**Kick-off: bird swing for small cages**

Pet shops want a low-priced swing for budgerigars, lovebirds and finches: a perch that hangs from the cage roof, with colourful things to nibble and something that sounds when the bird moves. Owners replace it once it is chewed. We plan 50,000 a year.

**The birds**
- They weigh 15 to 60 g, and two may sit side by side. Together they land with about 5 N.
- Proof load: 20 N at mid-perch, with no lasting bend.
- The perch should be 10 to 15 mm thick, to suit their feet.
- Leave at least 75 mm of clear width from the perch to 80 mm above it, and 100 mm of headroom in the middle.
- Toes and claws must not get caught.
- Whatever they chew must not break into hard, sharp pieces.
- Zinc harms birds. Keep it out of reach of the beak if the price allows.

**The cage**
- Roof bars are 1.5 to 3 mm thick, with clear gaps as small as 10 mm.
- The owner hangs the swing by hand, without tools.
- Overall size: at most 140 mm wide and 220 mm high.
- Mass: at most 60 g, as light roofs sag.
- It lives indoors, with splashed water and droppings.

**In use**
- Empty, it hangs level within 5 degrees.
- It swings freely through 30 degrees each way.

**Cost**
Factory cost should be no more than 5 dollars, packing excluded. Processes, suppliers and the choice between making and buying are open.

---

**What two birds ask of a swing**

Two 60 g birds weigh 1.2 N and land with about 5 N, so the 20 N proof load governs. At mid-perch it puts 10 N on each side. The other hard limits are the 10 mm gap in the cage roof, the clear width beside the birds' heads, and 5 dollars.

**1. A rigid arch carries the perch**

Two cords would be cheap, but birds chew cord and tangle their toes in it. A straight-sided wire triangle is simple to bend, but it narrows where the birds' heads are. Even at the brief's full width and height, with sides 126 mm apart at the perch and an apex 161 mm above its axis, it leaves only about 43 mm between 14 mm beads at 80 mm above the perch. The brief asks for 75 mm.

An arch keeps its width. Its legs stand 100 mm apart at the perch, lean out by 6 degrees, and curve over to a crown 138 mm above the perch's axis. The clear width is 86 mm between the lowest beads and about 95 mm at the widest.

**2. The crown sets the wire size**

The arch is 2.4 mm wire of 304 stainless steel, ordered with a yield of at least 355 MPa, which a pull test must confirm. If its feet were free, the crown would see 10 N × 50 mm = 500 N·mm. Over a section modulus of 1.36 mm³ that is 368 MPa, above the yield of 355. The perch ties the feet and keeps them from closing. With that help I estimate 230 MPa, still to be tested. Stress falls with the cube of the diameter, so 2.0 mm wire would see 230 × 1.73 = 398 MPa and could yield.

Zinc-plated steel would cost less. Beads and perch would cover most of it, but the two eyes would hold bare zinc out to the beak. Each dollar a kilo that stainless costs more adds only 1.4 cents to the 14 g arch. Brass plating on the hook and rings would bring zinc too, so all three are bare stainless steel.

**3. The wire's own feet hold the perch and the bells**

Glued joints can let go once the wood is chewed, and push-on nuts add parts and sharp rims. Instead, each leg passes through a 3 mm hole in the perch and is wrapped into a teardrop eye below it. The eye is 7.8 mm wide, so it cannot pull through, and it also carries a bell.

The eye's tail points at the perch's axis, so its end meets the wood squarely. It leans 24 degrees from the leg and carries 10 / cos 24° = 11 N. Its flat is 2.0 mm across, or 3.1 mm², which gives a mean of 3.5 MPa. Beech bears about 10 across the grain. The round perch must dent by under 0.1 mm before the whole flat bears.

The tail stops 0.47 mm from the leg, so the 0.8 mm ring cannot slip out.

**4. A perch sized by feet**

The perch is a 13 mm beech dowel, 120 mm long. At the proof load it bends at 500 / 216 = 2.3 MPa, so grip sets its thickness and strength does not. It stays bare, as varnish would be slippery. The holes are 10 mm from the ends.

**5. Beads that also keep the hook in the middle**

Each side has 14 beech beads, 14 mm across and 10.7 mm long, in 13 colours with purple used twice. Glass beads of this size would weigh about 2.8 g each, or 79 g for all 28, which alone breaks the 60 g limit. Beech beads weigh about 0.8 g each.

The two strings fill the wire from perch to hook with about 2 mm of end play a side. They hold the hook near the crown and stop the perch from riding up. On the 40 mm crown radius the wire bows by 10.7² / (8 × 40) = 0.36 mm within a bead. It needs 2.76 mm of bore, and the 3.5 mm bore leaves room for paint.

**6. A separate hook, narrow enough for the roof**

The arch could end in its own hook, but then all the turning would rub on the cage bar's coating. A separate hook lets the crown turn in a closed eye.

The hook is 2.6 mm wire of 304 stainless steel. Its throat is 4.5 mm for bars of up to 3 mm, and its widest part is 4.5 + 2 × 2.6 = 9.7 mm, to pass a 10 mm gap. The eye is shut to 0.9 mm, so the 2.4 mm arch cannot leave. The upper bend stands plumb over the eye, so the hook hangs upright.

**7. Bells bought, rings made**

At 100,000 bells a year I do not want to pay for press dies, so the price aim decides for a stock 10 mm jingle bell. It is aluminium and comes closed and coloured round a 3 mm steel ball. Its slot is 0.6 mm wide with 1 mm round ends, so the ball stays in.

A 12 mm jump ring of 0.8 mm wire, in the arch's stainless steel, links each bell to its eye. The ring's ends butt within about 0.1 mm, and the bell's 0.3 mm strap cannot pass between them.

**How each piece is made**

- **Beads, 1.4 million a year:** drilled, then shaped and parted by one blade from beech rod on a bar-fed lathe. They are sanded and coloured in a drum, with paint ordered free of zinc. One shape serves every colour, with a straight bore and small flat ends for parting.
- **Perch:** sawn from dowel, ends faced and rounded on a lathe, both holes drilled in a jig. The holes are parallel and cross the axis.
- **Arch:** bent on a CNC wire bender with straight tails. It is flat and made of lines and arcs. The eyes are wrapped round a 3 mm pin after threading.
- **Hook:** bent in one plane, eye first, then tumbled.
- **Rings:** cut, wrapped round a mandrel, and tumbled until the ends are blunt.
- **Bells with their balls:** bought.

**Threading order**

1. Slide the hook along the bent wire to the crown.
2. Thread 14 beads on each leg, pink first and white last.
3. Push the perch over both straight tails and up against the beads, taking up their end play.
4. Wrap each tail round the pin until it points at the perch's axis. Let the perch drop onto the tails.
5. Hold each bell under its eye, hook an opened ring through both, and twist it shut.
6. Hang the swing up, check that it is level, and feel for sharp ends.

**Check against the brief**

| Target | Verdict |
|---|---|
| Landing 5 N; proof 20 N, no lasting bend | To be tested; crown estimated at 230 MPa against 355 at proof load |
| Perch 10 to 15 mm thick | Met: 13 mm |
| Clear width 75 mm up to 80 mm above perch | Met: 86 mm at the lowest beads, 85 mm with their play |
| Headroom 100 mm | Met: about 120 mm |
| Toes and claws not caught | Missed: a claw tip can enter the bell slots, and a finch's toe the 3 mm eyes and the rings. Closed rattles without slots, threaded like beads, must replace bells and rings, and feet bent flat against the wood the eyes; the rattles may cost more, and their sound and the feet's hold need tests |
| No hard, sharp pieces when chewed | To be tested on coloured beads, on the bells' 0.3 mm aluminium and on the rattles that must replace the bells |
| No zinc in reach, if the price allows | Met but for the bells: arch, hook and rings are bare stainless steel, and the beads' paint is ordered free of zinc. The bells' 3003 aluminium may hold up to 0.1%, so the rattles that replace them must be ordered free of zinc too |
| Bars 1.5 to 3 mm, gap 10 mm, no tools | Met: throat 4.5 mm, hook 9.7 mm wide; only 0.3 mm to spare in the gap, but edge on it is 2.6 mm thick, and its tail ends 10 − 6 = 4 mm above the shank's foot, so it can be turned above a 3 mm bar |
| 140 mm wide, 220 mm high | Met: 123 mm (under 125 with bead play) and 197 mm |
| 60 g | Met: 51 g |
| Level within 5 degrees, empty | Met: 2 mm of hook shift over about 80 mm to the centre of mass is 1.4 degrees |
| Free swing of 30 degrees each way | To be tested for rubbing; there is no stop in the way |
| Water and droppings | To be tested; the bare perch will stain, and the bells' mild steel balls can rust, so the rattles need balls that don't |
| 50,000 a year | Processes chosen for it; capacity to be tested |
| 5 dollars | Not costed; one bead shape serves it, but the costing must count the rattles, not the bells and rings that they replace |

Three doubts must be settled before release:

- **Eyes bent tight.** The outer skin stretches by 1.2 / 2.7 = 44%, so the wire must be ductile as well as strong, or it may crack. This needs a test bend, and a thicker pin if it cracks.
- **Rings that pliers can open.** Their wire can start to yield at 355 × 0.050 / 5.6 = 3 N, so a hard tug can open them too. An open ring can hook a toe, one more reason to do away with rings.
- **A plain pivot.** The bare wires will wear where the crown turns in the hook, and stainless steel can gall on itself. It isn't shown that they outlast the chewing: a long swinging test must tell, and if they don't, the hook's eye needs a liner or another metal, free of zinc.

One open point, not yet in the model that follows:

- **Rattles and flat feet:** no release without them, as a bird can be caught. Still to be worked out is a closed shell that lets the wire through, keeps its ball in and can be heard.

design.py (build123d, millimetres) builds the pieces and their assembly, and ends with product, the parts list, where each made piece names the folder of its shop programs. Its other words: bodies: what moves as one, the first standing still; joints: a tree, each at 0 in the pose drawn; rattles: tumbles in a closed room; order: each copy with the way it comes from, and how far; show: about six seconds of the product at work; stands: false if it is held, hung or bolted down; mounted: what a wall, door or bench holds; set: formed after fitting; slack: loose by nature, but captive; along: threaded on before the wire is fixed; in_place: wound, tied or threaded where it sits; carries: the load of its use; yearly: how many are made in a year; spec: the ratings, loads, sizes and flows of such a product.

FILE: design.py
"""Bird swing: a beaded wire arch with a dowel perch, a hook and two bells."""
from math import asin, atan, cos, degrees, pi, radians, sin, sqrt, tan

from build123d import *


# Perch
PERCH_D, PERCH_L, PERCH_EDGE = 13, 120, 2.5
LEG_X = 50
PERCH_HOLE = 3

# Beads
BEAD_D, BEAD_L, BEAD_FLAT = 14, 10.7, 6.5
BEAD_BORE = 3.5
BEADS_A_SIDE = 14
BEAD_PLAY = 0.15  # each bead's share of the string's end play, for paint and scatter

# Arch: heights from the perch's axis, radii on the wire's centre line
ARCH_D = 2.4
KNEE_Z, KNEE_R, SPLAY, SIDE_L = 16, 20, 6, 39.5
SHOULDER_R, CROWN_R = 82, 40
EYE_Z, EYE_R = -12.5, 2.7  # a teardrop across the perch, so that its ring hangs face on; wrapped round a 3 mm pin
ARCH_CHAMFER = 0.2

# Hook
HOOK_D, HOOK_SHANK, HOOK_SLOPE = 2.6, 10, 55
HOOK_EYE_R, HOOK_EYE_BEND = 3, 282  # shut to under 1 mm, so that the arch can't leave and no toe gets in
HOOK_THROAT, HOOK_TAIL, HOOK_CHAMFER = 4.5, 6, 0.4  # goes over cage bars of up to 3 mm and through a gap of 10 mm

# Ring: a jump ring, twisted open and shut with pliers
RING_D, RING_R = 0.8, 5.6
RING_BEND, RING_CHAMFER = 359, 0.1  # the ends butt closer than the bell's loop is thick
RING_JOINT = 225  # where the ends lie, in degrees from +x toward +z

# Bell, a bought 10 mm jingle bell: heights from the centre of its round bottom
BELL_D, BELL_CROWN, BELL_DOME, BELL_SHOULDER = 10, 5, 15, 2.2
LOOP_W, LOOP_D, LOOP_Z = 2.4, 3.4, 6
SLOT_W, SLOT_END_D, SLOT_END_Z = 0.6, 1, 2  # one slot, from shoulder to shoulder, frees two petals to ring
BELL_T, RINGER_D = 0.3, 3

PLAY, LINK_PLAY = 0.02, 0.1  # between loose pieces that lie on each other; in the links of ring and bell

# Worked-out sizes
SIDE_X = LEG_X + KNEE_R * (1 - cos(radians(SPLAY))) + SIDE_L * sin(radians(SPLAY))
CROWN_BEND = degrees(asin((SHOULDER_R * cos(radians(SPLAY)) - SIDE_X) / (SHOULDER_R - CROWN_R)))
HOOK_R = (HOOK_THROAT + HOOK_D) / 2
HOOK_NECK = (HOOK_R + HOOK_EYE_R) / tan(radians(HOOK_SLOPE))  # puts the bend plumb over the eye
HOOK_TIP = HOOK_SLOPE - HOOK_EYE_BEND
# An eye's leg and tail both point at the perch's axis. So the tail swings in from the side, where the wood falls away,
# and ends square to it: the perch sits on its whole flat end.
EYE_BEND = 180 + 2 * degrees(atan(EYE_R / -EYE_Z))
EYE_TAIL = -EYE_Z - PERCH_D / 2
LOOP_HOLE = sqrt(LOOP_D**2 - LOOP_W**2) - 2 * BELL_T

# Wire forms: a move is a straight length or a bend (radius, degrees to the left)
LEG_MOVES = [KNEE_Z - EYE_Z, (KNEE_R, -SPLAY), SIDE_L, (SHOULDER_R, 90 + SPLAY - CROWN_BEND), (CROWN_R, CROWN_BEND)]
EYE_MOVES = [(EYE_R, -EYE_BEND), EYE_TAIL]
HOOK_MOVES = [(HOOK_EYE_R, HOOK_EYE_BEND), HOOK_NECK, (HOOK_R, -HOOK_SLOPE), HOOK_SHANK, (HOOK_R, -180), HOOK_TAIL]


def wire_line(plane, start, heading, moves):
    """The centre line of a flat wire form."""
    at, way = Vector(start), Vector(1, 0).rotate(Axis.Z, heading)
    with BuildLine() as path:
        for move in moves:
            edge = JernArc(at, way, *move) if isinstance(move, tuple) else Line(at, at + way * move)
            at, way = edge @ 1, edge % 1
    return plane * path.wire()


LEG_LINE = wire_line(Plane.XZ, (LEG_X, EYE_Z), 90, LEG_MOVES)
HOOK_LINE = wire_line(Plane.YZ, Vector(HOOK_EYE_R, 0).rotate(Axis.Z, HOOK_TIP), HOOK_TIP + 90, HOOK_MOVES)


def make_arch(end_moves=EYE_MOVES):
    """Origin: the middle of the perch. The ends are bent into eyes after threading."""
    end_line = wire_line(Plane.YZ.offset(LEG_X), (0, EYE_Z), -90, end_moves)
    with BuildPart() as arch:
        with BuildSketch(Plane.XY.shift_origin((LEG_X, 0)).offset(EYE_Z)) as section:
            Circle(ARCH_D / 2)
        sweep(path=end_line)
        chamfer(arch.faces().filter_by(GeomType.PLANE).sort_by_distance(end_line @ 1)[0].edges(), ARCH_CHAMFER)
        sweep(section.sketch, path=LEG_LINE)
        mirror(about=Plane.YZ)
    return arch.part


def make_hook():
    """Origin: the centre of the eye."""
    with BuildPart() as hook:
        with BuildSketch(Plane(HOOK_LINE @ 0, z_dir=HOOK_LINE % 0)):
            Circle(HOOK_D / 2)
        sweep(path=HOOK_LINE)
        chamfer(hook.faces().filter_by(GeomType.PLANE).edges(), HOOK_CHAMFER)
    return hook.part


def make_bead():
    with BuildPart() as bead:
        with BuildSketch(Plane.XZ):
            with BuildLine():
                belly = ThreePointArc((BEAD_FLAT / 2, -BEAD_L / 2), (BEAD_D / 2, 0), (BEAD_FLAT / 2, BEAD_L / 2))
                Polyline(belly @ 1, (0, BEAD_L / 2), (0, -BEAD_L / 2), belly @ 0)
            make_face()
        revolve(axis=Axis.Z)
        Hole(BEAD_BORE / 2)
    return bead.part


def make_perch():
    with BuildPart() as perch:
        with BuildSketch(Plane.YZ):
            Circle(PERCH_D / 2)
        extrude(amount=PERCH_L / 2, both=True)
        fillet(perch.edges().filter_by(GeomType.CIRCLE), PERCH_EDGE)
        with GridLocations(2 * LEG_X, 0, 2, 1):
            Hole(PERCH_HOLE / 2)
    return perch.part


def make_ring():
    with BuildPart() as ring:
        with BuildSketch(Plane.XZ):
            with Locations((RING_R, 0)):
                Circle(RING_D / 2)
        revolve(axis=Axis.Z, revolution_arc=RING_BEND)
        chamfer(ring.faces().filter_by(GeomType.PLANE).edges(), RING_CHAMFER)
    return ring.part


def bell_section(inset):
    """Half the section within the bell's skin, or within one inset from it."""
    radius, crown, dome = BELL_D / 2 - inset, BELL_CROWN - inset, BELL_DOME - inset
    with BuildSketch(Plane.XZ) as section:
        with BuildLine():
            top = JernArc((0, crown), (1, 0), dome, -degrees(asin(radius / dome)))
            wall = Line(top @ 1, (radius, 0))
            bottom = JernArc(wall @ 1, wall % 1, radius, -90)
            Line(bottom @ 1, top @ 0)
        make_face()
        fillet(section.vertices().sort_by_distance(top @ 1)[0], BELL_SHOULDER - inset)
    return section.sketch


def make_bell():
    """A slit shell that hangs by a crowned strap, which is clinched into its top."""
    skin = bell_section(0) - bell_section(BELL_T)
    with BuildPart() as bell:
        revolve(skin, axis=Axis.Z)
        with BuildSketch(Plane.YZ):
            with Locations((0, SLOT_END_Z)):
                Circle(SLOT_END_D / 2)
                Rectangle(SLOT_W, BELL_D, align=(Align.CENTER, Align.MAX))
        extrude(amount=BELL_D, both=True, mode=Mode.SUBTRACT)
        with BuildSketch(Plane.XY.offset(LOOP_Z)):
            with BuildLine():
                edge = (LOOP_HOLE + BELL_T) / 2
                strap = ThreePointArc((-LOOP_W / 2, edge), (0, (LOOP_D - BELL_T) / 2), (LOOP_W / 2, edge))
            SlotArc(strap, BELL_T)
        revolve(axis=Axis((0, 0, LOOP_Z), (1, 0, 0)))
    return bell.part


def make_ringer():
    with BuildPart() as ringer:
        Sphere(RINGER_D / 2)
    return ringer.part


def bead_places():
    """From the perch upward. Beads touch at the rim of their flat ends, so they stand further apart where the wire curves."""
    places, run = [], PERCH_D / 2 - EYE_Z + BEAD_L / 2
    for _ in range(BEADS_A_SIDE):
        here, ahead = run / LEG_LINE.length, min(1, (run + BEAD_L) / LEG_LINE.length)
        places.append(Plane(LEG_LINE @ here, x_dir=(0, 1, 0), z_dir=LEG_LINE % here).location)
        run += BEAD_L + BEAD_PLAY + BEAD_FLAT / 2 * radians((LEG_LINE % here).get_angle(LEG_LINE % ahead))
    return places


# Places, from the bells upward: each piece hangs in the next
BELL_Z = BELL_D / 2
RINGER_Z = BELL_T + RINGER_D / 2
RING_SAG = LOOP_W**2 / (8 * RING_R)  # of the ring across the loop
RING_Z = BELL_Z + LOOP_Z + (LOOP_HOLE - RING_D) / 2 - RING_SAG - LINK_PLAY / 2 + RING_R
PERCH_Z = RING_Z + RING_R + EYE_R - (ARCH_D + RING_D) / 2 - LINK_PLAY - EYE_Z
CROWN_Z = PERCH_Z + (LEG_LINE @ 1).Z
HOOK_Z = CROWN_Z + HOOK_EYE_R - (HOOK_D + ARCH_D) / 2 - PLAY
RING_Y = -EYE_R
SIDES = {"left": -LEG_X, "right": LEG_X}
BEAD_PLACES = [[Pos(0, 0, PERCH_Z) * Rot(0, 0, turn) * place for turn in (180, 0)] for place in bead_places()]

if __name__ == "__main__":
    swing = Pos(0, 0, PERCH_Z)
    bead, ring, bell, ringer = make_bead(), make_ring(), make_bell(), make_ringer()
    beads = [[place * bead for place in pair] for pair in BEAD_PLACES]
    upright = Rot(90, 0, RING_JOINT)
    assembly = Compound(children=[
        Pos(0, 0, HOOK_Z) * make_hook(),  # Hook-1
        swing * make_arch(),  # Arch-1
        swing * make_perch(),  # Perch-1
        *beads[0],  # White bead
        *beads[1],  # Natural bead
        *beads[2],  # Brown bead
        *beads[3],  # Pale blue bead
        *beads[4],  # Mint bead
        *beads[5],  # Green bead
        *beads[6],  # Navy bead
        *beads[7],  # Purple bead
        *beads[8],  # Magenta bead
        *beads[9],  # Red bead
        *beads[10],  # Orange bead
        *beads[11],  # Yellow bead
        *beads[12],  # Purple bead
        *beads[13],  # Pink bead
        *[Pos(x, RING_Y, RING_Z) * upright * ring for x in SIDES.values()],  # Ring
        Pos(-LEG_X, RING_Y, BELL_Z) * bell,  # Gold bell-1
        Pos(LEG_X, RING_Y, BELL_Z) * bell,  # Blue bell-1
        *[Pos(x, RING_Y, RINGER_Z) * ringer for x in SIDES.values()],  # Ringer
    ])

COLOURS = {"White": "#dfe2da", "Natural": "#d9bd7a", "Brown": "#552a20", "Pale blue": "#9cc8cc", "Mint": "#4aa688",
           "Green": "#1b5c42", "Navy": "#29394a", "Purple": "#55346a", "Magenta": "#b01f55", "Red": "#b8363c",
           "Orange": "#d4751f", "Yellow": "#cfae1a", "Pink": "#ab2248"}
BEAD_PAIRS = [[f"{colour} bead-{n}" for n in (1, 2)] for colour in COLOURS]
BEAD_PAIRS.insert(-1, ["Purple bead-3", "Purple bead-4"])

BEADS = dict(zip(sum(BEAD_PAIRS, []), sum(BEAD_PLACES, [])))
BELL = f"jingle bell {BELL_D} mm"
HALF_SWING = pi * sqrt((CROWN_Z - PERCH_Z) / 9810)  # seconds, with a bird on the perch
SWINGS = [round(35 * (-0.85) ** k) for k in range(15)] + [0]

product = {
    "name": "Beaded bird swing",
    "yearly": 50000,
    "pieces": {
        "Hook": {"folder": "hook", "material": "stainless steel 304", "finish": "steel"},
        # The wire of arch and rings is ordered with a yield of at least 355 MPa
        "Arch": {"folder": "arch", "material": "stainless steel 304", "finish": "steel", "set": True},
        "Perch": {"folder": "perch", "material": "beech", "finish": "#cba76a beech"},
        **{f"{name} bead": {"folder": "bead", "material": "beech", "finish": f"{colour} paint"} for name, colour in COLOURS.items()},
        "Ring": {"folder": "ring", "material": "stainless steel 304", "finish": "steel"},
        # A bell comes closed round its ringer, anodised and dyed
        "Gold bell": {"bought": BELL, "material": "aluminium 3003-H14", "finish": "#d9ae12 anodised aluminium"},
        "Blue bell": {"bought": BELL, "material": "aluminium 3003-H14", "finish": "#0896b4 anodised aluminium"},
        "Ringer": {"bought": BELL, "material": "mild steel S235", "finish": "steel", "rattles": True},
    },
    "bodies": {
        "hook": ["Hook-1"],
        "swing": ["Arch-1", "Perch-1"],
        **{name: [name] for name in BEADS},
        "left ring": ["Ring-1"], "left bell": ["Gold bell-1", "Ringer-1"],
        "right ring": ["Ring-2"], "right bell": ["Blue bell-1", "Ringer-2"],
    },
    "joints": [
        {"name": "swing", "type": "hinge", "on": "hook", "moves": "swing", "at": [0, 0, CROWN_Z], "axis": [1, 0, 0], "slack": True},
        *[{"name": name, "type": "hinge", "on": "swing", "moves": name,
           "at": place.position, "axis": place.z_axis.direction, "slack": True} for name, place in BEADS.items()],
        *[{"name": f"{side} ring", "type": "ball", "on": "swing", "moves": f"{side} ring",
           "at": [x, RING_Y, RING_Z + RING_R], "axis": [1, 0, 0], "slack": True} for side, x in SIDES.items()],
        # A bell swings about its ring's wire, and also slides round the ring
        *[{"name": f"{side} bell", "type": "hinge", "on": f"{side} ring", "moves": f"{side} bell",
           "at": [x, RING_Y, BELL_Z + LOOP_Z], "axis": [1, 0, 0], "slack": True} for side, x in SIDES.items()],
    ],
    "order": [
        {"put": ["Arch-1"]},
        {"put": ["Hook-1"], "along": "Arch-1"},
        *[{"put": pair, "along": "Arch-1"} for pair in reversed(BEAD_PAIRS)],
        # The perch is pushed up against the beads, by their end play of 2 mm, while the eyes are bent, and then drops onto them
        {"put": ["Perch-1"], "from": [0, 0, -1], "travel": 40},
        # Each bell is held under its eye while its ring is hooked through both and shut
        {"put": ["Gold bell-1", "Ringer-1"], "from": [0, 0, -1], "travel": 20},
        {"put": ["Blue bell-1", "Ringer-2"], "from": [0, 0, -1], "travel": 20},
        {"put": ["Ring-1", "Ring-2"], "in_place": "opened"},
    ],
    "show": [{"move": {"swing": angle, **{f"{side} {link}": -angle * lag for side in SIDES for link, lag in (("ring.turn", 0.4), ("bell", 0.9))}},
              "seconds": round(HALF_SWING, 2)} for angle in SWINGS],
    "carries": [{"on": ["Perch-1"], "newtons": 20}],  # the proof load; two birds land with about 5 N
    "stands": False,
    "mounted": ["Hook-1"],  # it only hangs on a cage bar, where it also rocks and twists, so the swing sways sideways too
    "spec": {"size": [123, 15, 197], "grams": 51},
}
